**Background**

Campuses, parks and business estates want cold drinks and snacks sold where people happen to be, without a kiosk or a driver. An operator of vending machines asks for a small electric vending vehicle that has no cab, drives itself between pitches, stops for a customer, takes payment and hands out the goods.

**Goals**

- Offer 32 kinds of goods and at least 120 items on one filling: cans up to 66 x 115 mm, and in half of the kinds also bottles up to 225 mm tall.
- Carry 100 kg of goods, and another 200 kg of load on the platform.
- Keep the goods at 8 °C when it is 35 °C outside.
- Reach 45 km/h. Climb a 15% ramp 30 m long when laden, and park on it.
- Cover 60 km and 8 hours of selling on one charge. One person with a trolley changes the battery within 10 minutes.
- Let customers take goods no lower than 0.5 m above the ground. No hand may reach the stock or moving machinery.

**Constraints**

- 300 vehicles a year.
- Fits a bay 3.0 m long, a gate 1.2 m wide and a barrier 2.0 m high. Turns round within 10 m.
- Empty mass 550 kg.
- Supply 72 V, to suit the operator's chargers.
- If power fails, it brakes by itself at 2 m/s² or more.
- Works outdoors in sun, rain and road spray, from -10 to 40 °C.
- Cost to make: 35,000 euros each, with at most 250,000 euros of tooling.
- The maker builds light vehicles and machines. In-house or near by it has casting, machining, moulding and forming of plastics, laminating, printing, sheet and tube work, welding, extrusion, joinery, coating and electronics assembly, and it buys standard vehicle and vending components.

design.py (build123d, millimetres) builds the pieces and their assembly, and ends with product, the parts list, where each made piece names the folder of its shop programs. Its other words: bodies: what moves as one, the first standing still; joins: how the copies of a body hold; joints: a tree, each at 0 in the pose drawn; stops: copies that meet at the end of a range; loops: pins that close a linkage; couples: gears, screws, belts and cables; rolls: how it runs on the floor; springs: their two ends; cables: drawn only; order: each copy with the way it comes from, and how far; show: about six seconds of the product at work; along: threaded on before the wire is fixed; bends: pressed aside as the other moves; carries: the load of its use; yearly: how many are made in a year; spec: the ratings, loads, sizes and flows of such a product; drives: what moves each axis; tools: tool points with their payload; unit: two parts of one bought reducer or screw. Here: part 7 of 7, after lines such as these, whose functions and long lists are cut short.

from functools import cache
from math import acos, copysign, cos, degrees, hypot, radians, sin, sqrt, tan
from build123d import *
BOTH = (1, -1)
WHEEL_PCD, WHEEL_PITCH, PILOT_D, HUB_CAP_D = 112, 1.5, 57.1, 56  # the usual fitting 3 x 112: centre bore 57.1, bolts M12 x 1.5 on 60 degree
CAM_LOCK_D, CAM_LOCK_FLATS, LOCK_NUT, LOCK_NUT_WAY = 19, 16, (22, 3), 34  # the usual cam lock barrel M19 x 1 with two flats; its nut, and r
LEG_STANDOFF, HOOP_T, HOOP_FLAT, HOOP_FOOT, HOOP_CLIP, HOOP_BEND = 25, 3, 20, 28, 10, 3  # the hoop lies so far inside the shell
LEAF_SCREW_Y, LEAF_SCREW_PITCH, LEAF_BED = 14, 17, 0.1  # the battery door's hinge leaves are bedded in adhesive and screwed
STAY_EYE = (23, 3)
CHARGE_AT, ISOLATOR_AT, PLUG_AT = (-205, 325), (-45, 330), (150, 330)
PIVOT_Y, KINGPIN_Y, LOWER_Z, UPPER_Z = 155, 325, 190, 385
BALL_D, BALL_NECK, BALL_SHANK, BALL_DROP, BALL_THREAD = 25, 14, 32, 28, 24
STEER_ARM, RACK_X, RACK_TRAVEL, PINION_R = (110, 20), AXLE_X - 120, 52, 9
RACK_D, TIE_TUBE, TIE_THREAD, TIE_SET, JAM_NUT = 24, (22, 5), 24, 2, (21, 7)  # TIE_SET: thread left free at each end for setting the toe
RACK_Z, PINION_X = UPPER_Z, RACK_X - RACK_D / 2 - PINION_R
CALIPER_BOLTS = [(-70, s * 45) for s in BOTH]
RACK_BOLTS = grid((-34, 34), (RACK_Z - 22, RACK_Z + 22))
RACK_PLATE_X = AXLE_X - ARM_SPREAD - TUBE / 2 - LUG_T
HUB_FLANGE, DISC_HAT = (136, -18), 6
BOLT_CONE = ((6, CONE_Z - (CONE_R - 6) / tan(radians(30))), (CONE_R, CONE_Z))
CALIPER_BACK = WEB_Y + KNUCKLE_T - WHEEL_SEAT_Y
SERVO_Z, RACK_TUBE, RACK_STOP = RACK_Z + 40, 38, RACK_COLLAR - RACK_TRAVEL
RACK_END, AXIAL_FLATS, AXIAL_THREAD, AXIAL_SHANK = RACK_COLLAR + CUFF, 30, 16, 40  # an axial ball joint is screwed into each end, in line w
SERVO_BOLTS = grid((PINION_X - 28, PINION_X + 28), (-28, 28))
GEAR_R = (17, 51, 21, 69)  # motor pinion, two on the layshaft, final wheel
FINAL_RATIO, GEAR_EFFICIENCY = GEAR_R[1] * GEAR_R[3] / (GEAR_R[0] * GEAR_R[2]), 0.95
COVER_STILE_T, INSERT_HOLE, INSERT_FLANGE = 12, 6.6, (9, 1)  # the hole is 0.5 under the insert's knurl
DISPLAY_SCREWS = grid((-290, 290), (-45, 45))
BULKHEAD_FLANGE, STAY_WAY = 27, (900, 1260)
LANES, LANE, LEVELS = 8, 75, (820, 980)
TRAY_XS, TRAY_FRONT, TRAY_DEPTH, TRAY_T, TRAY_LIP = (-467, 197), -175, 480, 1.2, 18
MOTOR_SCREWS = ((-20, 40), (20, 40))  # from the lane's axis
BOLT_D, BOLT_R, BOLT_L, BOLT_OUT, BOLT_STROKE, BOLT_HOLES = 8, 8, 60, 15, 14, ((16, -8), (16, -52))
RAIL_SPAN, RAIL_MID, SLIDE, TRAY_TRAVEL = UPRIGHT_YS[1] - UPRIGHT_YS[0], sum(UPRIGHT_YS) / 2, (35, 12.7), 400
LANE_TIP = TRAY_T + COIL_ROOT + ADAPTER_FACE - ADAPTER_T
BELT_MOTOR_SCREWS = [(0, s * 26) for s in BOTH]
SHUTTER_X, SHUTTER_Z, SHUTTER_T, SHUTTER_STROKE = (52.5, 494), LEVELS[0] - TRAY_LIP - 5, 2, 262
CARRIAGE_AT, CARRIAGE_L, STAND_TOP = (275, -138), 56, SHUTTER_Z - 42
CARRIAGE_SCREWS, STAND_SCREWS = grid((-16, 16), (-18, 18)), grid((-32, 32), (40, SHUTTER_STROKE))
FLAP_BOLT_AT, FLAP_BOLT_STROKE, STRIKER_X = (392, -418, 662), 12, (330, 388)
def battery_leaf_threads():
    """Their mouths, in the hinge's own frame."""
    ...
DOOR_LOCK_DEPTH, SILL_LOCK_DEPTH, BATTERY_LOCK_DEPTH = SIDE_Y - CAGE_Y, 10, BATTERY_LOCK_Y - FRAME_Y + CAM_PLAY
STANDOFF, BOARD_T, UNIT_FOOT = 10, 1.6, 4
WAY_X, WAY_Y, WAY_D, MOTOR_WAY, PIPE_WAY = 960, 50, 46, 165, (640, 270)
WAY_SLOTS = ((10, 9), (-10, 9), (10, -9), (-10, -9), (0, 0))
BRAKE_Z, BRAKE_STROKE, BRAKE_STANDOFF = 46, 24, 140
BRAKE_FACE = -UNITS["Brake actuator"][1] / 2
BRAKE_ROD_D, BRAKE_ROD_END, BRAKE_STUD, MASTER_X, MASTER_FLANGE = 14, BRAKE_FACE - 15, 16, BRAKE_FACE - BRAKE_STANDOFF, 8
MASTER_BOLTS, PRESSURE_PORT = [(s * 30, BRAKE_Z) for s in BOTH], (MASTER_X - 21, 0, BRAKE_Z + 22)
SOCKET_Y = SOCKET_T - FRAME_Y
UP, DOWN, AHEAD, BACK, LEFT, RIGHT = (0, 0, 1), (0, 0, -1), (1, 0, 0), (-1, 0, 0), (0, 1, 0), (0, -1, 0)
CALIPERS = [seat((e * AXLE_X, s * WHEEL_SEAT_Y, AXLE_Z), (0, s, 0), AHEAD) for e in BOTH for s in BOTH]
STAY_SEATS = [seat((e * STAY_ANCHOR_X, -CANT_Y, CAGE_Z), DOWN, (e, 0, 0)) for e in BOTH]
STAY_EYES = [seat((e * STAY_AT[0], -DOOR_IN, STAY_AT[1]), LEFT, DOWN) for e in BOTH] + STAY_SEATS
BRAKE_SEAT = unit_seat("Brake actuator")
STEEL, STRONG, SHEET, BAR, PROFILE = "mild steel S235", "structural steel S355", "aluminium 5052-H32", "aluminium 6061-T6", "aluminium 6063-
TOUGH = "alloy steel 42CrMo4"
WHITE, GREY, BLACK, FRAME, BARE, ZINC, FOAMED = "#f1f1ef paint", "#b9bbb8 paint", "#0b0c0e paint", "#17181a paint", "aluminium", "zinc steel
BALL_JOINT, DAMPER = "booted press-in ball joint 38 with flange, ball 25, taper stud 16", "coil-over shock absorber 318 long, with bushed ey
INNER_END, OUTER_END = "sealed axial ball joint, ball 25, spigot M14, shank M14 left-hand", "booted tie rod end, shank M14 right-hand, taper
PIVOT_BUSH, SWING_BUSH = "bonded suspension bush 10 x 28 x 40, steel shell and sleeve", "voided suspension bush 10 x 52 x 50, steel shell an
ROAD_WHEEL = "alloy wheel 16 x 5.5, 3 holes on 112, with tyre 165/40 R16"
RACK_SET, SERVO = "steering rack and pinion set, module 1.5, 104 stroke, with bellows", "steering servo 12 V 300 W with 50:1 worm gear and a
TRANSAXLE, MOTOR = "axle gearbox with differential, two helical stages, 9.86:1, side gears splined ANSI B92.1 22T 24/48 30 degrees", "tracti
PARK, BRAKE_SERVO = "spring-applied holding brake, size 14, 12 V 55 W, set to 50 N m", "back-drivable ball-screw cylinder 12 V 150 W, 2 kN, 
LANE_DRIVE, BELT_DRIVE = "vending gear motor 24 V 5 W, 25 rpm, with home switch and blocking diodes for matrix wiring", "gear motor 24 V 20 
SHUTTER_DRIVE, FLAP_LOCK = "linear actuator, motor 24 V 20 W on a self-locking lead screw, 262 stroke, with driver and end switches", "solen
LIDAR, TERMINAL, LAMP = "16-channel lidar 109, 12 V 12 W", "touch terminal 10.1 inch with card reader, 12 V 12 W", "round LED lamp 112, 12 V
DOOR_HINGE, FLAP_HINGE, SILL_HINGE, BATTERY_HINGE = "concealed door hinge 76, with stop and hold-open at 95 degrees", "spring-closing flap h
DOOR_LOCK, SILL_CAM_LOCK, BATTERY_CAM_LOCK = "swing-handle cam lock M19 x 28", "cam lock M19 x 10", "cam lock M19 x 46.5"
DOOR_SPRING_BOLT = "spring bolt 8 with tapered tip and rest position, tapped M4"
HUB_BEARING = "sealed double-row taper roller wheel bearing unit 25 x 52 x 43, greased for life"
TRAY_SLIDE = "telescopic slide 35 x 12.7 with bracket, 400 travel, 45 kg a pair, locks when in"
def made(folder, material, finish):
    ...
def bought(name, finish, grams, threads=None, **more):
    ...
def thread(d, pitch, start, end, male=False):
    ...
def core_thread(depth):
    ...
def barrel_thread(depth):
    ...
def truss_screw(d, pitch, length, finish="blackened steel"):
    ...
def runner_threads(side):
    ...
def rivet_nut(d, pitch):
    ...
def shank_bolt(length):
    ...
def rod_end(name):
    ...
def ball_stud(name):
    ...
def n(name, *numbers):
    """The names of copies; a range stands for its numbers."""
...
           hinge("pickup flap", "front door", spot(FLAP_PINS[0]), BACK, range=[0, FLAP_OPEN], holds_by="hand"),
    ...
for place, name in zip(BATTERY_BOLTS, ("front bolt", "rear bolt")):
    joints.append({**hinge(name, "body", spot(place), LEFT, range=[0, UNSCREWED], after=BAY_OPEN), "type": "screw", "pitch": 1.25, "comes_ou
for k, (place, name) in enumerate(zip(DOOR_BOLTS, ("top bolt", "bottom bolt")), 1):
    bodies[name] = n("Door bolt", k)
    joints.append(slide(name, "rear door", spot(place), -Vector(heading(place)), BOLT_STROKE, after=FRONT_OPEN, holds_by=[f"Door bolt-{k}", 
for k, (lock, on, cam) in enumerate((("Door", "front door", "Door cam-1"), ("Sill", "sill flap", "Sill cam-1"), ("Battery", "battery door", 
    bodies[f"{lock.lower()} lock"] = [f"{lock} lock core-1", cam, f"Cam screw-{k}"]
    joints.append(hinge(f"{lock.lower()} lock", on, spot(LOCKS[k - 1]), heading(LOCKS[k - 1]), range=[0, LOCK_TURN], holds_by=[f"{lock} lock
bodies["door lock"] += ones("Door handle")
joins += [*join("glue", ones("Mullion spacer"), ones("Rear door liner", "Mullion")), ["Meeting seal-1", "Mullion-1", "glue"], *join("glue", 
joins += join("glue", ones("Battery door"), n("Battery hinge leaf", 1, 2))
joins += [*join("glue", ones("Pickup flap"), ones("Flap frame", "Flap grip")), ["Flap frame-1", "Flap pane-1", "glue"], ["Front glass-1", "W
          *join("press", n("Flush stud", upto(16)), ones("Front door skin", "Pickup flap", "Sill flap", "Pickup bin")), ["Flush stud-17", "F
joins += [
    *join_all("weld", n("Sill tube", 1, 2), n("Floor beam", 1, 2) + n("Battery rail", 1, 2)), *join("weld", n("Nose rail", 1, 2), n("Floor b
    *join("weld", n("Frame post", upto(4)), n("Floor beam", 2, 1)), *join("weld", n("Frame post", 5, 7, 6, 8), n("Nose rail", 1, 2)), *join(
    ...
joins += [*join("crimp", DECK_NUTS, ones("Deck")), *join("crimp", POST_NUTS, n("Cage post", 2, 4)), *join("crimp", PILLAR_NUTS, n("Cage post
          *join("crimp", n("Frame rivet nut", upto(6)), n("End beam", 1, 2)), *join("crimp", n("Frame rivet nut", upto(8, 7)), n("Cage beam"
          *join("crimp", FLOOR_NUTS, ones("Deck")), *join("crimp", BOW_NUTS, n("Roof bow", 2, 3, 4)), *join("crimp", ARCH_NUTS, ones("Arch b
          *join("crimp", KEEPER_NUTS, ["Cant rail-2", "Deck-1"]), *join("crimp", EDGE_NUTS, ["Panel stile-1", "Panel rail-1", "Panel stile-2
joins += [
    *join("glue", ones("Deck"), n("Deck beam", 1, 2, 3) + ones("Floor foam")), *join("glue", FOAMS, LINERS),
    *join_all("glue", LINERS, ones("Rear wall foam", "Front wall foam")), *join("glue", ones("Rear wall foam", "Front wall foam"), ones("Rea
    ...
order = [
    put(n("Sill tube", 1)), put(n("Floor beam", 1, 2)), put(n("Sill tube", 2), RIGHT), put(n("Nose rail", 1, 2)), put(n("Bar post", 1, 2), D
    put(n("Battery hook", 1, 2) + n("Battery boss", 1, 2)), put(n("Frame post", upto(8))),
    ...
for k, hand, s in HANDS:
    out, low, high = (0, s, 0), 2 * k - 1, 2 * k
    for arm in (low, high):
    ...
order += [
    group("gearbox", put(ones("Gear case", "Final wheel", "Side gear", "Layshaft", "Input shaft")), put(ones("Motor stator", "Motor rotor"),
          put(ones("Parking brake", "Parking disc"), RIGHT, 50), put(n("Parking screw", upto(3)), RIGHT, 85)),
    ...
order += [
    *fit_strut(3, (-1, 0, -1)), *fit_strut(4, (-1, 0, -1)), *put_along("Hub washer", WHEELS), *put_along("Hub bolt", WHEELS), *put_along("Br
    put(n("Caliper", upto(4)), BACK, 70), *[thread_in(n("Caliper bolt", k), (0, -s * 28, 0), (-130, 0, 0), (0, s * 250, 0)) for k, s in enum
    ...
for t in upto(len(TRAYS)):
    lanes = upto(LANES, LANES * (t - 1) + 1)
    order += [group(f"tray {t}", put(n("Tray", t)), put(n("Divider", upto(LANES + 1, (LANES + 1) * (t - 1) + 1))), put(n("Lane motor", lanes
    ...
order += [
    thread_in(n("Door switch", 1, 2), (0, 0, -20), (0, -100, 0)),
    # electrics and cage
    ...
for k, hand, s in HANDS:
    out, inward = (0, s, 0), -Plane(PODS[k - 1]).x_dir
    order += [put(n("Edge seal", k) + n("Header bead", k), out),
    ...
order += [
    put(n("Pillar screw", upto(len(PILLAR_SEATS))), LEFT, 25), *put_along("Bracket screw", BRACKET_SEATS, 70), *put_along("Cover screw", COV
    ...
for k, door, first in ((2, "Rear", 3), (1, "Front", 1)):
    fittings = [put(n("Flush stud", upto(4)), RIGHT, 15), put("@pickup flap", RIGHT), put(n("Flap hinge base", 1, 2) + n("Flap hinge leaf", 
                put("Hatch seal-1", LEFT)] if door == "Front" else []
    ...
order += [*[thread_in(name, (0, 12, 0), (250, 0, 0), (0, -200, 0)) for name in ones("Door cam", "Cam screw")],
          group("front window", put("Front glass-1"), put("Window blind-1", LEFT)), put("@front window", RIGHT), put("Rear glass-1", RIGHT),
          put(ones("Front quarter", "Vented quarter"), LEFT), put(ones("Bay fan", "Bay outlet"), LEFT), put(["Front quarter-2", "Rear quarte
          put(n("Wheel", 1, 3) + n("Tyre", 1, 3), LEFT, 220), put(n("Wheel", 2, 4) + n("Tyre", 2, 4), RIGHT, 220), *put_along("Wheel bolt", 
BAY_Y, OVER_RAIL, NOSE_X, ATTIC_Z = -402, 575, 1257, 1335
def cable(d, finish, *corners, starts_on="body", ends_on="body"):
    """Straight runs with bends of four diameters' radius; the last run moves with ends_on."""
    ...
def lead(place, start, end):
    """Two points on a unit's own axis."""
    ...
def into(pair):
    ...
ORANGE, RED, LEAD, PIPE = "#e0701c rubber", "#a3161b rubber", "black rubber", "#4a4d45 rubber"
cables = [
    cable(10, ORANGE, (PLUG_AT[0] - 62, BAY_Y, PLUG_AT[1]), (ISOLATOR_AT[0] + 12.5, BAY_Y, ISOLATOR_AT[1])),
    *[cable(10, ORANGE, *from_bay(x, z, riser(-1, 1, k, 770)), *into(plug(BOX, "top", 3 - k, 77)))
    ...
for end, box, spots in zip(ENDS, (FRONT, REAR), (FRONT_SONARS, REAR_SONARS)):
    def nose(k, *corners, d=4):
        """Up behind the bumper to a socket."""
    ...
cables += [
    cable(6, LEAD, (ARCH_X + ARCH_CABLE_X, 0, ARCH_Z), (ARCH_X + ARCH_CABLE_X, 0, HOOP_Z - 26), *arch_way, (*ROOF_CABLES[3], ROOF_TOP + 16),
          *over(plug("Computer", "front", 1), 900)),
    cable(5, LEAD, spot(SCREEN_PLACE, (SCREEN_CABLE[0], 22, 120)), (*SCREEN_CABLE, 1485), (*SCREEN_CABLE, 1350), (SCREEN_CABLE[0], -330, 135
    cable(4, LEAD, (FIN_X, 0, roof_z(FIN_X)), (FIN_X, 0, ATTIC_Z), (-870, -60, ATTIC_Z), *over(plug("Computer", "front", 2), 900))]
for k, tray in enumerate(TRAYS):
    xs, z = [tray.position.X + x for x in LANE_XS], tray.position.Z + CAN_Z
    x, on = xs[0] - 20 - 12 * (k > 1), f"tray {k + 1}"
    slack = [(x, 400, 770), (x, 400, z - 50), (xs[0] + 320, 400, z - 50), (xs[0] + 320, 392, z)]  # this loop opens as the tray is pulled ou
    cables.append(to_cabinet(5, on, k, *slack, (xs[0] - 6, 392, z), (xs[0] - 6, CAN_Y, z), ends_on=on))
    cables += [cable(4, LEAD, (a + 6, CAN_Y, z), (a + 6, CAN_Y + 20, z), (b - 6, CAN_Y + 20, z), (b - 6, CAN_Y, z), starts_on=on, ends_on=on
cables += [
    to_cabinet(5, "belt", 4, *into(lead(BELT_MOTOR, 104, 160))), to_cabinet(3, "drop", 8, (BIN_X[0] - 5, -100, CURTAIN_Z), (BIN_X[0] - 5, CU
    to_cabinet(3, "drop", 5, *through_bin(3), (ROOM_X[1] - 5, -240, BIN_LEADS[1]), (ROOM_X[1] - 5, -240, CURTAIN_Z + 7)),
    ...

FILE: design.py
# Door stays: wire rope that comes taut just before the hinges' stops
for e, door, eye, anchor in zip(BOTH, ("front door", "rear door"), STAY_EYES, STAY_SEATS):
    ends = [[spot(at, (STAY_EYE[0] + reach, 0, STAY_EYE[1] / 2)) for reach in (0, run)] for at, run in ((anchor, 16), (eye, 32))]
    bight = [(e * (STAY_WAY[0] + 4), -438, z) for z in (STAY_WAY[1] - 5, ends[1][1][2])]
    cables.append(cable(2, "stainless steel", *ends[0], *bight, *into(ends[1]), ends_on=door))

# Brake lines, 4.75 mm with a hose at each wheel; one circuit an axle
for k, caliper in enumerate(CALIPERS):
    s, port = BOTH[k % 2], lead(caliper * Pos(-106, 0, 0), CALIPER_BACK - 14, CALIPER_BACK - 42)
    x, y = (middle + aside for middle, aside in zip(PIPE_WAY, WAY_SLOTS[(3, 2, 0, 1)[k]]))
    outlet = spot(BRAKE_SEAT, (MASTER_X - (18, 34, 75, 95)[k], -17, BRAKE_Z))
    start = [outlet, *[(outlet[0], y - 20 * (k == 0), outlet[2])] * (k < 2), (x, y, outlet[2])]
    if k < 2:
        way = [(x, y, OVER_RAIL), (x, 160, 509), *([(x, -160, 509)] if s < 0 else []), (680, s * 170, 400), (690, s * 200, 250), (735, s * 270, 240)]
    else:
        way = [(x, y, 535), (560, 150 + 6 * s, 535), (-1070, 150 + 6 * s, 535), *([(-1070, 140, 490), (-1070, -170, 490)] if s < 0 else []), (-1090, s * 250, 400), (-1040, s * 316, 260)]
    cables.append(cable(5, PIPE, *start, *way, *into(port), ends_on=("left knuckle", "right knuckle", "rear axle", "rear axle")[k]))

product = {
    "name": "Autonomous vending vehicle",
    "yearly": 300,
    "pieces": {
        "Sill tube": made("sill_tube", STEEL, FRAME),
        "Floor beam": made("floor_beam", STEEL, FRAME),
        "Nose rail": made("nose_rail", STEEL, FRAME),
        "Frame post": made("frame_post", STEEL, FRAME),
        "Top rail": made("top_rail", STEEL, FRAME),
        "Rail gusset": made("rail_gusset", STEEL, FRAME),
        "End beam": made("end_beam", STEEL, FRAME),
        "Deck beam": made("deck_beam", STEEL, FRAME),
        "Cage beam": made("cage_beam", STEEL, FRAME),
        "Flank plate": made("flank_plate", STEEL, FRAME),
        "Wheel liner": made("wheel_liner", STEEL, FRAME),
        "Fender boss": made("fender_boss", STEEL, FRAME),
        "Sill lug": made("sill_lug", STEEL, FRAME),
        "Battery rail": made("battery_rail", STEEL, FRAME),
        "Battery hook": made("battery_hook", STRONG, FRAME),
        "Battery boss": made("bar_post", STEEL, FRAME),
        "Socket plate": made("socket_plate", STEEL, FRAME),
        "Pivot plate": made("pivot_plate", STEEL, FRAME),
        "Frame lug": made("frame_lug", STEEL, FRAME),
        "Rack plate": made("rack_plate", STEEL, FRAME),
        "Bar post": made("bar_post", STEEL, FRAME),
        "Slide strip": made("slide_strip", "acetal (POM)", "black plastic"),
        "Strip screw": {"bought": "ISO10642 M4x8"},
        "Undertray": made("undertray", "PP", "black plastic"),
        "Undertray washer": bought("body washer 5.3 x 20 x 1.5", ZINC, 3.4),
        "Undertray screw": {"bought": "TAPPING 4.2x13"},
        "Bumper former": made("bumper_former", "ABS", "black plastic"),
        "Bumper web": made("bumper_web", "ABS", "black plastic"),
        "Frame rivet nut": rivet_nut(6, 1),
        "Former screw": truss_screw(6, 1, 40, ZINC),
        "Bar carrier": made("bar_carrier", STRONG, FRAME),
        "Bar arm": made("bar_arm", STRONG, FRAME),
        "Bar screw": {"bought": "ISO4017 M8x20"},
        "Contact strip": bought("safety contact edge 35 x 22 with round end caps, 1010 long, normally closed 24 V", "black rubber", 700, material="rubber"),
        "Deck": made("deck", SHEET, BARE),
        "Well frame": made("well_frame", "foam", FOAMED),
        "Well bottom": made("well_bottom", "foam", FOAMED),
        "Drain valve": bought("EPDM duckbill drain valve, push-in stub 20", "black rubber", 5, material="rubber"),
        "Cable bush": bought("membrane cable entry 46 with five ways, IP65", "black rubber", 14, material="rubber"),
        "Motor gland": bought("push-in cable gland 46 with strain relief, for three cables of 9 and one of 5", "black rubber", 40, material="rubber"),
        "Rivet nut": rivet_nut(5, 0.8),
        "Wishbone leg": made("wishbone_leg", STRONG, FRAME),
        "Arm eye": made("arm_eye", STRONG, FRAME),
        "Arm boss": made("arm_boss", STRONG, FRAME),
        "Arm lug": made("arm_lug", STEEL, FRAME),
        "Pivot bush": bought(PIVOT_BUSH, "blackened steel", 45),
        "Pivot sleeve": bought(PIVOT_BUSH, ZINC, 38),
        "Pivot bolt": shank_bolt(65),
        "Pivot nut": {"bought": "ISO10511 M10"},
        "Ball housing": bought(BALL_JOINT, ZINC, 170),
        "Ball stud": ball_stud(BALL_JOINT),
        "Inner rod end": bought(INNER_END, ZINC, 120, [thread(14, 2, (0, 0, RACK_END - PIVOT_Y), (0, 0, RACK_END - PIVOT_Y - AXIAL_THREAD), True)]),
        "Inner rod stud": bought(INNER_END, "blackened steel", 120, [thread(14, 2, (0, 0, BALL_SHANK), (0, 0, AXIAL_SHANK + BALL_THREAD), True)]),
        "Outer rod end": rod_end(OUTER_END),
        "Outer rod stud": ball_stud(OUTER_END),
        "Ball nut": {"bought": "ISO10511 M12"},
        "Knuckle web": made("knuckle_web", STRONG, FRAME),
        "Knuckle foot": made("knuckle_foot", STRONG, FRAME),
        "Left steering arm": made("left_steering_arm", STRONG, FRAME),
        "Right steering arm": made("right_steering_arm", STRONG, FRAME),
        "Spindle": made("spindle", TOUGH, "steel"),
        "Front hub": made("front_hub", "steel C45", "blackened steel"),
        "Hub bearing inner": bought(HUB_BEARING, "steel", 190),
        "Hub bearing outer": bought(HUB_BEARING, "steel", 220),
        "Wheel bearing inner": {"bought": "BEARING 6205-2RS"},
        "Wheel bearing outer": {"bought": "BEARING 6205-2RS"},
        "Hub washer": made("hub_washer", STRONG, ZINC),
        "Hub bolt": {"bought": "ISO4017 M12x30"},
        "Brake disc": bought("brake disc 236 x 10, 3 holes on 112", "dark grey paint", 3100),
        "Caliper": bought("hydraulic brake caliper, 30 mm piston, with pads", "#c8161d paint", 1500, [thread(10, 1.5, (u, v, CALIPER_BACK), (u, v, CALIPER_BACK + 18)) for u, v in CALIPER_BOLTS]),
        "Caliper bolt": {"bought": "ISO4762 M10x25"},
        "Wheel": bought(ROAD_WHEEL, "#1a1b1d paint", 6800),
        "Tyre": bought(ROAD_WHEEL, "black rubber", 5600, material="rubber"),
        "Wheel bolt": bought("wheel bolt M12 x 1.5 x 23, class 10.9, 60 degree cone, 17 across flats", "chrome", 55, [thread(12, WHEEL_PITCH, (0, 0, BOLT_CONE[0][1]), (0, 0, HUB_FLANGE[1]), True)]),
        "Damper body": bought(DAMPER, "black paint", 750),
        "Damper rod": bought(DAMPER, "chrome", 350),
        "Damper sleeve": bought(DAMPER, ZINC, 28),
        "Bump packer": bought("bump stop packer 24 x 10 for a rod of 12, polyurethane", "#d9b44a rubber", 4, material="rubber"),
        "Front spring": made("front_spring", "spring steel", "black paint"),
        "Rear spring": made("rear_spring", "spring steel", "black paint"),
        "Strut bolt": shank_bolt(55),
        "Strut nut": {"bought": "ISO10511 M10"},
        "Tie rod": made("tie_rod", STRONG, ZINC),
        "Inner jam nut": bought("thin hexagon nut M14, left-hand", ZINC, 14, [thread(14, 2, (0, 0, 0), (0, 0, JAM_NUT[1]))]),
        "Outer jam nut": {"bought": "ISO4035 M14"},

        "Rack housing": bought(RACK_SET, BARE, 1100, [thread(8, 1.25, (RACK_PLATE_X, y, z), (RACK_PLATE_X - 16, y, z)) for y, z in RACK_BOLTS] + [thread(6, 1, (x, y, SERVO_Z), (x, y, SERVO_Z - 8)) for x, y in SERVO_BOLTS]),
        "Rack": bought(RACK_SET, "steel", 1000, [thread(14, 2, *[(RACK_X, s * (RACK_END - depth), RACK_Z) for depth in (0, AXIAL_THREAD + 4)]) for s in BOTH]),
        "Rack bellows": bought(RACK_SET, "black rubber", 20, material="rubber"),
        "Pinion": bought(RACK_SET, "steel", 180),
        "Rack bolt": {"bought": "ISO4017 M8x16"},
        "Steering servo": bought(SERVO, "black paint", 3200),
        "Steering output": bought(SERVO, "steel", 240),
        "Servo screw": {"bought": "ISO4762 M6x20"},
        "Trailing arm": made("trailing_arm", STEEL, FRAME),
        "Arm web": made("arm_web", STEEL, FRAME),
        "Swing eye": made("swing_eye", STRONG, FRAME),
        "Swing bush": bought(SWING_BUSH, "blackened steel", 130),
        "Swing sleeve": bought(SWING_BUSH, ZINC, 90),
        "Swing bolt": shank_bolt(75),
        "Swing nut": {"bought": "ISO10511 M10"},
        "Axle tube": made("axle_tube", STRONG, FRAME),
        "Circlip": bought("circlip DIN 472 52 x 2", "blackened steel", 9, material="spring steel", flexible=True),
        "Axle flange": made("axle_flange", STRONG, FRAME),
        "Caliper plate": made("caliper_plate", STRONG, FRAME),
        "Flange bolt": {"bought": "ISO4762 M10x25"},
        "Half shaft": made("half_shaft", TOUGH, "steel"),
        "Rear hub": made("rear_hub", TOUGH, "blackened steel"),
        "Gear case": bought(TRANSAXLE, BARE, 7500, CASE_THREADS),
        "Final wheel": bought(TRANSAXLE, "steel", 3400),
        "Side gear": bought(TRANSAXLE, "steel", 600),
        "Layshaft": bought(TRANSAXLE, "steel", 1600),
        "Input shaft": bought(TRANSAXLE, "steel", 700),
        "Motor stator": bought(MOTOR, BARE, 15000),
        "Motor rotor": bought(MOTOR, "steel", 6000),
        "Motor bolt": {"bought": "ISO4762 M8x22"},
        "Parking brake": bought(PARK, "black paint", 7200),
        "Parking disc": bought(PARK, "steel", 1200),
        "Parking screw": {"bought": "ISO4762 M8x80"},
        "Battery": bought("lithium iron phosphate battery pack 72 V 180 Ah, with two ears, two padded toes, protection board, thermistors and 250 A fuse", "dark grey paint", 98000),
        "Battery bolt": {"bought": "ISO4762 M8x22"},
        "Battery plug": bought("floating blind-mate battery connector 350 A with signal pins", "#e0701c plastic", 450, [thread(6, 1, (PLUG_AT[0] + s * 50, SOCKET_Y, PLUG_AT[1]), (PLUG_AT[0] + s * 50, SOCKET_Y + 16, PLUG_AT[1])) for s in BOTH]),
        "Plug screw": {"bought": "ISO4762 M6x16"},
        "Charge inlet": bought("charging inlet 84 V 40 A, with plug-present changeover contact and ring nut", "black plastic", 180),
        "Isolator": bought("battery isolator switch 96 V 250 A", "#c8161d plastic", 220),
        "Computer": bought("driving computer 12 V 90 W with RTK receiver, inertial sensor and 4G modem", "dark grey paint", 4800),
        "Inverter": bought("traction inverter 72 V 250 A with CAN", BARE, 3600),
        "Converter": bought("isolated DC converter 72 V 800 W, with four fused terminals, output set to 13.8 V or 24 V", BARE, 1800),
        "Junction box": bought("junction box 12 V with 100 A bus bars, fuses, CAN lamp and sonar drivers, amplifier and Ethernet switch", "black plastic", 700),
        "Backup battery": bought("sealed lead battery 12 V 12 Ah in a flanged case, with two studs and 80 A fuse", "black plastic", 4200),
        "Contactor box": bought("power distribution box 72 V with 250 A contactor, two-pole 50 A charge relay, precharge resistor and fuses", "black plastic", 1900),
        "Cooling unit": bought("refrigeration module 24 V 300 W, R290, with fans and thermostat", "grey paint", 19000),
        "Brake actuator": bought(BRAKE_SERVO, BARE, 2600, [thread(6, 1, (BRAKE_FACE, y, z), (BRAKE_FACE + 14, y, z)) for y, z in MASTER_BOLTS]),
        "Brake rod": bought(BRAKE_SERVO, "steel", 140, [thread(8, 1.25, (BRAKE_ROD_END, 0, BRAKE_Z), (BRAKE_ROD_END - BRAKE_STUD, 0, BRAKE_Z), True)]),
        "Push rod": made("push_rod", STRONG, ZINC),
        "Spring seat": made("spring_seat", BAR, BARE),
        "Brake spring": made("brake_spring", "spring steel", "black paint"),
        "Brake standoff": bought("steel hexagon standoff M6 x 140, male and female", ZINC, 95, [thread(6, 1, (0, 0, 0), (0, 0, -12), True), thread(6, 1, (0, 0, BRAKE_STANDOFF), (0, 0, BRAKE_STANDOFF - 14))]),
        "Master cylinder": bought("tandem brake master cylinder 19 mm with reservoir and a pressure-reducing valve for the rear circuit", BARE, 700, [thread(10, 1, PRESSURE_PORT, (*PRESSURE_PORT[:2], PRESSURE_PORT[2] - 10))]),
        "Pressure switch": bought("brake pressure switch M10 x 1, normally closed, opens at 15 bar", "brass", 40, [thread(10, 1, (0, 0, 0), (0, 0, -9), True)]),
        "Master screw": {"bought": "ISO4762 M6x20"},
        "Unit screw": {"bought": "ISO4762 M5x16"},
        "Vending board": made("vending_board", "FR4", "green"),
        "Control board": made("control_board", "FR4", "green"),
        "Board standoff": bought("hexagon standoff M3 x 10, male and female", "brass", 2, [thread(3, 0.5, (0, 0, 0), (0, 0, -5), True), thread(3, 0.5, (0, 0, STANDOFF), (0, 0, 3))]),
        "Board screw": {"bought": "ISO4762 M3x6"},
        "Floor foam": made("floor_foam", "foam", FOAMED),
        "Floor liner": made("floor_liner", SHEET, WHITE),
        "Ceiling foam": made("ceiling_foam", "foam", FOAMED),
        "Ceiling liner": made("ceiling_liner", SHEET, WHITE),
        "Back liner": made("back_liner", SHEET, WHITE),
        "Back foam": made("back_foam", "foam", FOAMED),
        "Back skin": made("back_skin", SHEET, BARE),
        "Rear wall foam": made("rear_wall_foam", "foam", FOAMED),
        "Rear wall liner": made("rear_wall_liner", SHEET, WHITE),
        "Front wall liner": made("front_wall_liner", SHEET, WHITE),
        "Front wall foam": made("front_wall_foam", "foam", FOAMED),
        "Cabinet face": made("cabinet_face", "ABS", "white plastic"),
        "Door seal": bought("self-adhesive hollow EPDM sponge seal 12 x 9, 30 N/m at 2 of squeeze, 3.9 m", "black rubber", 85, material="foam"),
        "Bolt keeper": made("bolt_keeper", PROFILE, BARE),
        "Keeper spacer": made("keeper_spacer", "acetal (POM)", "white plastic"),
        "Keeper screw": {"bought": "ISO4762 M6x45"},
        "Cabinet light": bought("LED light bar 24 V 6 W, 560 long", "white plastic", 120),
        "Upright": made("upright", STEEL, WHITE),
        "Upright foot": made("upright_foot", STEEL, WHITE),
        "Middle foot": made("middle_foot", STEEL, WHITE),
        "Hard point": made("hard_point", "acetal (POM)", "white plastic"),
        "Upright screw": {"bought": "ISO4762 M6x45"},
        "Wall duct": made("wall_duct", SHEET, WHITE),
        "Ceiling duct": made("ceiling_duct", SHEET, WHITE),
        "Tray rail": bought(TRAY_SLIDE, ZINC, 270),
        "Front runner": bought(TRAY_SLIDE, ZINC, 380, runner_threads(1)),
        "Rear runner": bought(TRAY_SLIDE, ZINC, 380, runner_threads(-1)),
        "Tray latch": bought(TRAY_SLIDE, "black plastic", 4),
        "Rail screw": {"bought": "TAPPING 4.2x9.5"},
        "Tray": made("tray", "steel DC01", WHITE),
        "Tray screw": {"bought": "ISO7380 M4x8"},
        "Divider": made("divider", "steel DC01", WHITE),
        "Lane motor": bought(LANE_DRIVE, "grey plastic", 130, [thread(3, 0.5, (u, v, 0), (u, v, -10)) for u, v in MOTOR_SCREWS]),
        "Lane shaft": bought(LANE_DRIVE, "#2a7fd4 plastic", 10, [thread(3, 0.5, (0, 0, LANE_TIP), (0, 0, LANE_TIP - 9))]),
        "Lane screw": {"bought": "ISO4762 M3x8"},
        "Coil adapter": made("coil_adapter", "acetal (POM)", "white plastic"),
        "Adapter screw": {"bought": "ISO4762 M3x10"},
        "Coil": made("coil", "stainless spring steel 301", "blackened steel"),
        "Label strip": made("label_strip", "steel DC01", WHITE),
        "Riser rod": made("riser_rod", STRONG, WHITE),
        "Riser web": made("riser_web", "steel DC01", WHITE),
        "Label screw": {"bought": "TAPPING 4.2x9.5"},
        "Belt cheek": made("belt_cheek", BAR, BARE),
        "Outer cheek": made("outer_cheek", BAR, BARE),
        "Belt fence": made("belt_fence", "steel DC01", WHITE),
        "Belt foot": made("belt_foot", SHEET, BARE),
        "Belt bed": made("belt_bed", SHEET, BARE),
        "Cheek screw": {"bought": "TAPPING 4.2x13"},
        "Belt roller": made("belt_roller", BAR, BARE),
        "Idler roller": made("idler_roller", BAR, BARE),
        "Idler shaft": made("idler_shaft", STRONG, "blackened steel"),
        "Jack screw": {"bought": "ISO4762 M4x25"},
        "Roller bearing inner": {"bought": "BEARING 6900"},
        "Roller bearing outer": {"bought": "BEARING 6900"},
        "Belt": bought("endless PU conveyor belt 200 x 1.5 with five cleats, 1690 long", "#3a3632 rubber", 600, material="rubber"),
        "Belt motor": bought(BELT_DRIVE, BARE, 520, [thread(4, 0.7, (u, v, 0), (u, v, 10)) for u, v in BELT_MOTOR_SCREWS]),
        "Belt output": bought(BELT_DRIVE, "steel", 30),
        "Belt motor screw": {"bought": "ISO10642 M4x12"},
        "Pickup bin": made("pickup_bin", "steel DC01", WHITE),
        "Bin wall": made("bin_wall", "steel DC01", WHITE),
        "Bin end": made("bin_end", "steel DC01", WHITE),
        "Drop sensor": bought("light curtain bar with nine beams, 24 V, adhesive foot: one sends, one receives", "black plastic", 45),
        "Belt ledge": made("belt_ledge", "steel DC01", WHITE),
        "Belt guard": made("belt_guard", "steel DC01", WHITE),
        "Guard screw": {"bought": "TAPPING 4.2x9.5", "finish": "blackened steel"},
        "Shutter stand": made("shutter_stand", SHEET, BARE),
        "Shutter slide": bought(SHUTTER_DRIVE, BARE, 1100),
        "Shutter carriage": bought(SHUTTER_DRIVE, "black paint", 110, [thread(4, 0.7, *[(u, v, SHUTTER_Z - STAND_TOP - depth) for depth in (0, 8)]) for u, v in CARRIAGE_SCREWS]),
        "Stand screw": {"bought": "TAPPING 4.2x9.5"},
        "Shutter": made("shutter", "steel DC01", WHITE),
        "Shutter keeper": made("shutter_keeper", "ABS", "black plastic"),
        "Shutter screw": {"bought": "ISO7380 M4x8"},
        "Flap lock": bought(FLAP_LOCK, ZINC, 160),
        "Flap bolt": bought(FLAP_LOCK, "stainless steel", 30),
        "Flap switch": bought("coded magnetic safety switch 24 V 0.4 A, on within 4, off beyond 10", "#c8161d plastic", 40),
        "Door switch": bought("inductive proximity switch 24 V, PNP, range 8 mm on all metals (factor 1), adhesive foot", "#e5b012 plastic", 15),
        "Cage foot": made("cage_foot", BAR, BARE),
        "Cage post": made("cage_post", PROFILE, BARE),
        "Cant rail": made("cant_rail", PROFILE, BARE),
        "Roof bow": made("roof_bow", PROFILE, BARE),
        "Roof rib": made("roof_rib", SHEET, BARE),
        "Arch beam": made("arch_beam", SHEET, BARE),
        "Roof stiffener": made("roof_stiffener", PROFILE, BARE),
        "Panel stile": made("panel_stile", PROFILE, BARE),
        "Panel rail": made("panel_rail", PROFILE, BARE),
        "Bulkhead": made("bulkhead", SHEET, WHITE),
        "Display carrier": made("display_carrier", SHEET, BARE),
        "Cage screw": {"bought": "ISO4762 M6x25"},
        "Display": bought("LED text display 12 V 20 W, 640 x 160", "black plastic", 900, [thread(4, 0.7, (u, v, 0), (u, v, 10)) for u, v in DISPLAY_SCREWS]),
        "Display screw": {"bought": "ISO4762 M4x10"},
        "Roof": made("roof", "ABS", BLACK),
        "End cover": made("end_cover", "PC", "#0b0c0e plastic"),
        "Cover stile": made("cover_stile", "ABS", "black plastic"),
        "Cover insert": bought("flanged knurled brass heat-set insert M5 x 12, 7.1 over the knurl", "brass", 2, [thread(5, 0.8, (0, 0, -INSERT_FLANGE[1]), (0, 0, COVER_STILE_T))]),
        "Cover screw": bought("tamper-proof button-head screw M5 x 16", "stainless steel", 3, [thread(5, 0.8, (0, 0, 0), (0, 0, -16), True)]),
        "Roof bead": bought("elastic polyurethane adhesive, bead 8 x 6", "black rubber", 145, material="rubber"),
        "Header bead": bought("elastic polyurethane adhesive, bead 18 x 3", "black rubber", 110, material="rubber"),
        "Stiffener bead": bought("elastic polyurethane adhesive, bead 12 x 6", "black rubber", 67, material="rubber"),
        "Rail bead": bought("elastic polyurethane adhesive, bead 18 x 3, 1.4 m", "black rubber", 90, material="rubber"),
        "Edge seal": bought("EPDM piping 10 x 2, 3.7 m", "black rubber", 85, material="rubber"),
        "Left header": made("left_header", "ABS", WHITE),
        "Right header": made("right_header", "ABS", WHITE),
        "Front left pillar": made("front_left_pillar", "ABS", WHITE),
        "Front right pillar": made("front_right_pillar", "ABS", WHITE),
        "Rear left pillar": made("rear_left_pillar", "ABS", WHITE),
        "Rear right pillar": made("rear_right_pillar", "ABS", WHITE),
        "Front quarter": made("front_quarter", SHEET, WHITE),
        "Rear quarter": made("rear_quarter", SHEET, WHITE),
        "Type plate": made("type_plate", SHEET, "#2b2c2f paint"),
        "Vented quarter": made("vented_quarter", SHEET, WHITE),
        "Front side panel": made("front_side_panel", SHEET, WHITE),
        "Rear side panel": made("rear_side_panel", SHEET, WHITE),
        "Air inlet": bought("louvred cabinet filter 250 x 250, IP54, for a cut-out of 223", "white plastic", 420),
        "Bay fan": bought("clip-in filter fan 150 x 150, 12 V 5 W, 55 m3/h through its outlet, IP54, for a cut-out of 125", "white plastic", 420, material="ABS"),
        "Bay outlet": bought("clip-in louvred outlet filter 150 x 150, IP54, for a cut-out of 125", "white plastic", 170, material="ABS"),
        "Panel boss": made("panel_boss", BAR, BARE),
        "Panel screw": truss_screw(6, 1, 12),
        "Left roof rail": made("left_roof_rail", "ABS", BLACK),
        "Right roof rail": made("right_roof_rail", "ABS", BLACK),
        "Rail inlay": made("rail_inlay", "ABS", "black plastic"),
        "Inlay screw": {"bought": "TAPPING 4.2x9.5", "finish": "blackened steel"},
        "Arch": made("arch", "ABS", WHITE),
        "Arch clip": bought("self-adhesive cable clip for a lead of 6", "black plastic", 2, material="PA6"),
        "Arch hoop": made("arch_hoop", SHEET, GREY),
        "Arch standoff": bought("hexagon standoff M5 x 25, tapped through", "stainless steel", 8, [thread(5, 0.8, (0, 0, 0), (0, 0, LEG_STANDOFF))]),
        "Lidar spacer": made("lidar_spacer", BAR, GREY),
        "Hoop screw": {"bought": "ISO7380 M6x40"},
        "Foot screw": {"bought": "ISO7380 M6x20"},
        "Arch screw": {"bought": "ISO7380 M5x12"},
        "Lidar grommet": bought("push-in cable grommet 12, bore 6", "black rubber", 1, material="rubber"),
        "Lidar case": bought(LIDAR, "#a9adb1 paint", 700, [thread(6, 1, (0, 0, 0), (0, 0, 12))]),
        "Lidar window": bought(LIDAR, "#0d2c4d plastic", 170),
        "Lidar plate": made("lidar_plate", BAR, BARE),
        "Lidar dowel": {"bought": "ISO2338 4x12"},
        "Lidar screw": {"bought": "ISO4762 M6x16"},
        "Pod base": made("pod_base", "ASA", WHITE),
        "Pod cap": made("pod_cap", "ASA", WHITE),
        "Pod cap screw": {"bought": "TAPPING 4.2x16"},
        "Pod plate": made("pod_plate", SHEET, BARE),
        "Pod bracket": made("pod_bracket", SHEET, BARE),
        "Bracket screw": {"bought": "ISO7380 M5x8"},
        "Pod screw": {"bought": "ISO7380 M6x20"},
        "Pod nut": {"bought": "ISO10511 M6"},
        "Screen pod": made("screen_pod", "ABS", WHITE),
        "Terminal": bought(TERMINAL, "black plastic", 900),
        "Terminal glass": bought(TERMINAL, "#b5e2f5 plastic", 100),
        "Gnss antenna": bought("GNSS survey antenna 160, 5 V, adhesive foot", "white plastic", 380),
        "Fin antenna": bought("shark-fin 4G antenna, adhesive foot", BLACK, 140),
        "Camera": bought("barrel camera 24, 12 V 1 W", "black plastic", 45),
        "Camera bar": made("camera_bar", BAR, BARE),
        "Stop lamp": bought("LED high stop lamp 12 V 2 W", "#d0141c plastic", 70),
        "Speaker": bought("flat loudspeaker 80, 4 ohm 10 W", "black plastic", 180),
        "Stop button": bought("emergency stop button 22, normally closed, 24 V 6 A", "#d0141c plastic", 60),
        "Front bumper": made("front_bumper", "ABS", WHITE),
        "Rear bumper": made("rear_bumper", "ABS", WHITE),
        "Front mask": made("front_mask", "ABS", BLACK),
        "Rear mask": made("rear_mask", "ABS", BLACK),
        "Left cap": made("left_cap", "resin", WHITE),
        "Right cap": made("right_cap", "resin", WHITE),
        "Left blister": made("left_blister", "resin", WHITE),
        "Right blister": made("right_blister", "resin", WHITE),
        "Camera hood": made("camera_hood", "resin", BLACK),
        "Front left fender": made("front_left_fender", "ABS", WHITE),
        "Front right fender": made("front_right_fender", "ABS", WHITE),
        "Rear left fender": made("rear_left_fender", "ABS", WHITE),
        "Rear right fender": made("rear_right_fender", "ABS", WHITE),
        "Sill panel": made("sill_panel", "ABS", WHITE),
        "Sill washer": bought("EPDM sealing washer 5 x 14 x 1", "black rubber", 0.2, material="rubber"),
        "Sill screw": truss_screw(5, 0.8, 10),
        "Fender screw": {"bought": "ISO7380 M5x12"},
        "Sill flap": made("sill_flap", SHEET, WHITE),
        "Battery door": made("battery_door", "ABS", WHITE),
        "Lock plate": made("lock_plate", SHEET, BARE),
        "Lamp cup": bought(LAMP, "black plastic", 220),
        "Headlamp lens": bought(LAMP, "#e9edf2 plastic", 60),
        "Tail lamp lens": bought(LAMP, "#d0141c plastic", 60),
        "Light bar": bought("LED status light bar 12 V 3 W", "#1c35d8 plastic", 60),
        "Sonar": bought("ultrasonic parking sensor 19, 12 V", "black plastic", 20),
        "Marker grommet": bought("push-in cable grommet 16, bore 6", "black rubber", 2, material="rubber"),
        "Marker": bought("LED side marker 25, 12 V 0.5 W", "#e58a12 plastic", 15),
        "Front door skin": made("front_door_skin", SHEET, WHITE),
        "Front door core": made("front_door_core", "foam", FOAMED),
        "Front door liner": made("front_door_liner", SHEET, WHITE),
        "Front window frame": made("front_window_frame", "ABS", "black plastic"),
        "Front glass": bought("stepped double glazing 5-9-3, toughened, 669 x 313", "clear", 3300, material="glass"),
        "Window blind": made("window_blind", "ABS", "white plastic"),
        "Rear door skin": made("rear_door_skin", SHEET, WHITE),
        "Rear door core": made("rear_door_core", "foam", FOAMED),
        "Rear door liner": made("rear_door_liner", SHEET, WHITE),
        "Rear window frame": made("rear_window_frame", "ABS", "black plastic"),
        "Rear glass": bought("stepped double glazing 5-9-3, toughened, 664 x 434", "clear", 5300, material="glass"),
        "Mullion spacer": made("mullion_spacer", "ABS", "black plastic"),
        "Mullion": made("mullion", SHEET, BARE),
        "Meeting seal": bought("self-adhesive hollow EPDM sponge seal 12 x 9, 30 N/m at 2 of squeeze, 0.6 m", "black rubber", 14, material="foam"),
        "Door bolt case": bought(DOOR_SPRING_BOLT, ZINC, 90, [thread(4, 0.7, (u, -BOLT_R, v), (u, BOLT_R, v)) for u, v in BOLT_HOLES]),
        "Door bolt": bought(DOOR_SPRING_BOLT, "stainless steel", 30),
        "Mullion screw": {"bought": "ISO10642 M4x12"},
        "Pickup flap": made("pickup_flap", SHEET, WHITE),
        "Flap frame": made("flap_frame", "ABS", "black plastic"),
        "Flap pane": made("flap_pane", "PC", "clear"),
        "Flap grip": bought("flush pull handle 134 x 28", "black plastic", 25),
        "Flap striker": made("flap_striker", SHEET, WHITE),
        "Flap magnet": bought("coded actuating magnet 16 x 22, tapped M4", "#c8161d plastic", 12, [thread(4, 0.7, (0, 0, 0), (0, 0, 11))]),
        "Hatch seal": bought("self-adhesive EPDM sponge lip seal, L 16 x 8 x 1.5, 1 m", "black rubber", 16, material="foam"),
        "Door lip": bought("self-adhesive EPDM lip strip 9 x 1.5, 1 m", "black rubber", 16, material="rubber"),
        "Door stile": made("door_stile", BAR, BARE),
        "Leaf screw": {"bought": "ISO7380 M5x16"},
        "Stay eye": bought("swaged eye terminal for wire rope 2, hole 5.5", "stainless steel", 9),
        "Stay screw": {"bought": "ISO7380 M5x16"},
        "Door hinge base": bought(DOOR_HINGE, ZINC, 70),
        "Door hinge leaf": bought(DOOR_HINGE, ZINC, 130),
        "Hinge screw": {"bought": "ISO7380 M5x20"},
        "Pillar screw": {"bought": "ISO7380 M5x16"},
        "Flap hinge base": bought(FLAP_HINGE, "black paint", 15),
        "Flap hinge leaf": bought(FLAP_HINGE, "black paint", 12),
        "Sill hinge base": bought(SILL_HINGE, "steel", 60),
        "Sill hinge leaf": bought(SILL_HINGE, "steel", 30),
        "Battery hinge base": bought(BATTERY_HINGE, "steel", 50),
        "Battery hinge leaf": bought(BATTERY_HINGE, "steel", 30, [thread(4, 0.7, spot(at, (0, 0, LEAF_BED)), spot(at, (0, 0, 4))) for at in battery_leaf_threads()]),

        "Battery hinge screw": {"bought": "TAPPING 4.2x13"},
        "Battery leaf screw": truss_screw(4, 0.7, 8),
        "Sill hinge screw": {"bought": "ISO7380 M4x8"},
        "Flush stud": {"bought": "STUD M4x12", "finish": WHITE},
        "Stud nut": {"bought": "ISO10511 M4"},
        "Door lock": bought(DOOR_LOCK, "black paint", 80, [barrel_thread(DOOR_LOCK_DEPTH)]),
        "Door lock core": bought(DOOR_LOCK, "chrome", 30, [core_thread(DOOR_LOCK_DEPTH)]),
        "Door handle": bought(DOOR_LOCK, "black paint", 30),
        "Sill lock": bought(SILL_CAM_LOCK, "chrome", 20, [barrel_thread(SILL_LOCK_DEPTH)]),
        "Sill lock core": bought(SILL_CAM_LOCK, "chrome", 10, [core_thread(SILL_LOCK_DEPTH)]),
        "Battery lock": bought(BATTERY_CAM_LOCK, "chrome", 50, [barrel_thread(BATTERY_LOCK_DEPTH)]),
        "Battery lock core": bought(BATTERY_CAM_LOCK, "chrome", 30, [core_thread(BATTERY_LOCK_DEPTH)]),
        "Door cam": made("door_cam", STRONG, ZINC),
        "Sill cam": bought("cranked lock cam 44, offset 6.5", ZINC, 22),
        "Lock cam": made("lock_cam", STRONG, ZINC),
        "Lock nut": bought("cam lock nut M19 x 1, 22 across flats", ZINC, 4, [thread(CAM_LOCK_D, 1, (0, 0, 0), (0, 0, LOCK_NUT[1]))]),
        "Cam screw": truss_screw(4, 0.7, 6),
    },
    "bodies": bodies, "joins": joins, "joints": joints, "loops": loops, "springs": springs, "cables": cables, "order": order,
    "stops": [{"joint": "sill flap", "at": SILL_OPEN, "between": ["Sill hinge leaf-1", "Sill hinge base-1"]},
              {"joint": "battery door", "at": BATTERY_OPEN, "between": ["Battery hinge leaf-1", "Battery hinge base-1"]}],
    "bends": [[f"Rack bellows-{k}", "Rack-1"] for k in (1, 2)],
    "couples": [
        {"follows": "steering pinion", "drive": "steering", "ratio": degrees(1 / PINION_R), "between": ["Pinion-1", "Rack-1"], "unit": True},
        {"follows": "rear right wheel", "drive": "rear left wheel", "ratio": 1, "between": ["Side gear-1", "Final wheel-1"], "unit": True},  # the differential lets them differ in a bend
        {"follows": "layshaft", "drive": "rear left wheel", "ratio": -GEAR_R[3] / GEAR_R[2], "between": ["Layshaft-1", "Final wheel-1"], "unit": True},
        {"follows": "motor rotor", "drive": "layshaft", "ratio": -GEAR_R[1] / GEAR_R[0], "between": ["Input shaft-1", "Layshaft-1"], "unit": True},
        {"follows": "belt idler", "drive": "belt", "between": ["Idler roller-1", "Belt roller-1"], "belt": "Belt-1"}],
    "drives": [
        {"joint": "rear left wheel", "by": ["Motor stator-1", "Motor rotor-1"], "brake": True,  # both rear wheels together
         "rated": round(18 * FINAL_RATIO * GEAR_EFFICIENCY), "peak": round(65 * FINAL_RATIO * GEAR_EFFICIENCY), "speed": round(5000 * 6 / FINAL_RATIO)},
        {"joint": "steering", "by": ["Steering servo-1", "Steering output-1"], "rated": 3300, "peak": 5000, "speed": 55},
        {"joint": "brake", "by": ["Brake actuator-1", "Brake rod-1"], "rated": 1500, "peak": 2000, "speed": 60},
        {"joint": "belt", "by": ["Belt motor-1", "Belt output-1"], "rated": 1.5, "peak": 3, "speed": 450},
        {"joint": "shutter", "by": ["Shutter slide-1", "Shutter carriage-1"], "rated": 50, "peak": 100, "speed": 100},
        {"joint": "flap bolt", "by": ["Flap lock-1", "Flap bolt-1"], "rated": 3, "peak": 6, "speed": 100},
        *[{"joint": f"spiral {k}", "by": [f"Lane motor-{k}", f"Lane shaft-{k}"], "rated": 1.2, "peak": 2.5, "speed": 150} for k in SPIRALS]],
    "rolls": {"along": AHEAD, "wheels": [[f"{end} {hand} wheel", f"Tyre-{k + 2 * e}"] for e, end in enumerate(("front", "rear")) for k, hand, s in HANDS]},
    "tools": [{"on": "Tray-1", "at": (TRAY_XS[0], 60, LEVELS[0]), "payload_kg": 25}],
    "carries": [{"on": n("Tray", upto(4)), "newtons": 1000}, {"on": ones("Deck"), "newtons": 2000}],
    "spec": {"grams": 550000, "volts": 72},
    "show": [{"move": {"roll": 900, "steering": 40}, "seconds": 1}, {"move": {"roll": 1500, "steering": -40}, "seconds": 1}, {"move": {"steering": 0, "brake": 20}, "seconds": 0.5},
             {"light": True, "seconds": 0.2}, {"move": {"flap bolt": FLAP_BOLT_STROKE}, "seconds": 0.1}, {"move": {"shutter": SHUTTER_STROKE}, "seconds": 0.3},
             {"move": {"spiral 4": 360, "spiral 22": 360}, "seconds": 1}, {"move": {"belt": 1440}, "seconds": 0.8, "steady": True}, {"move": {"shutter": 0}, "seconds": 0.3}, {"move": {"flap bolt": 0}, "seconds": 0.1},
             {"move": {"pickup flap": FLAP_OPEN}, "seconds": 0.6}, {"move": {"pickup flap": 0, "door lock": LOCK_TURN}, "seconds": 0.5},
             {"move": {"front door": DOOR_OPEN}, "seconds": 0.6}, {"move": {"top bolt": BOLT_STROKE, "bottom bolt": BOLT_STROKE}, "seconds": 0.2}, {"move": {"rear door": DOOR_OPEN}, "seconds": 0.6},
             {"move": {"tray 3": TRAY_TRAVEL}, "seconds": 0.5}],
}
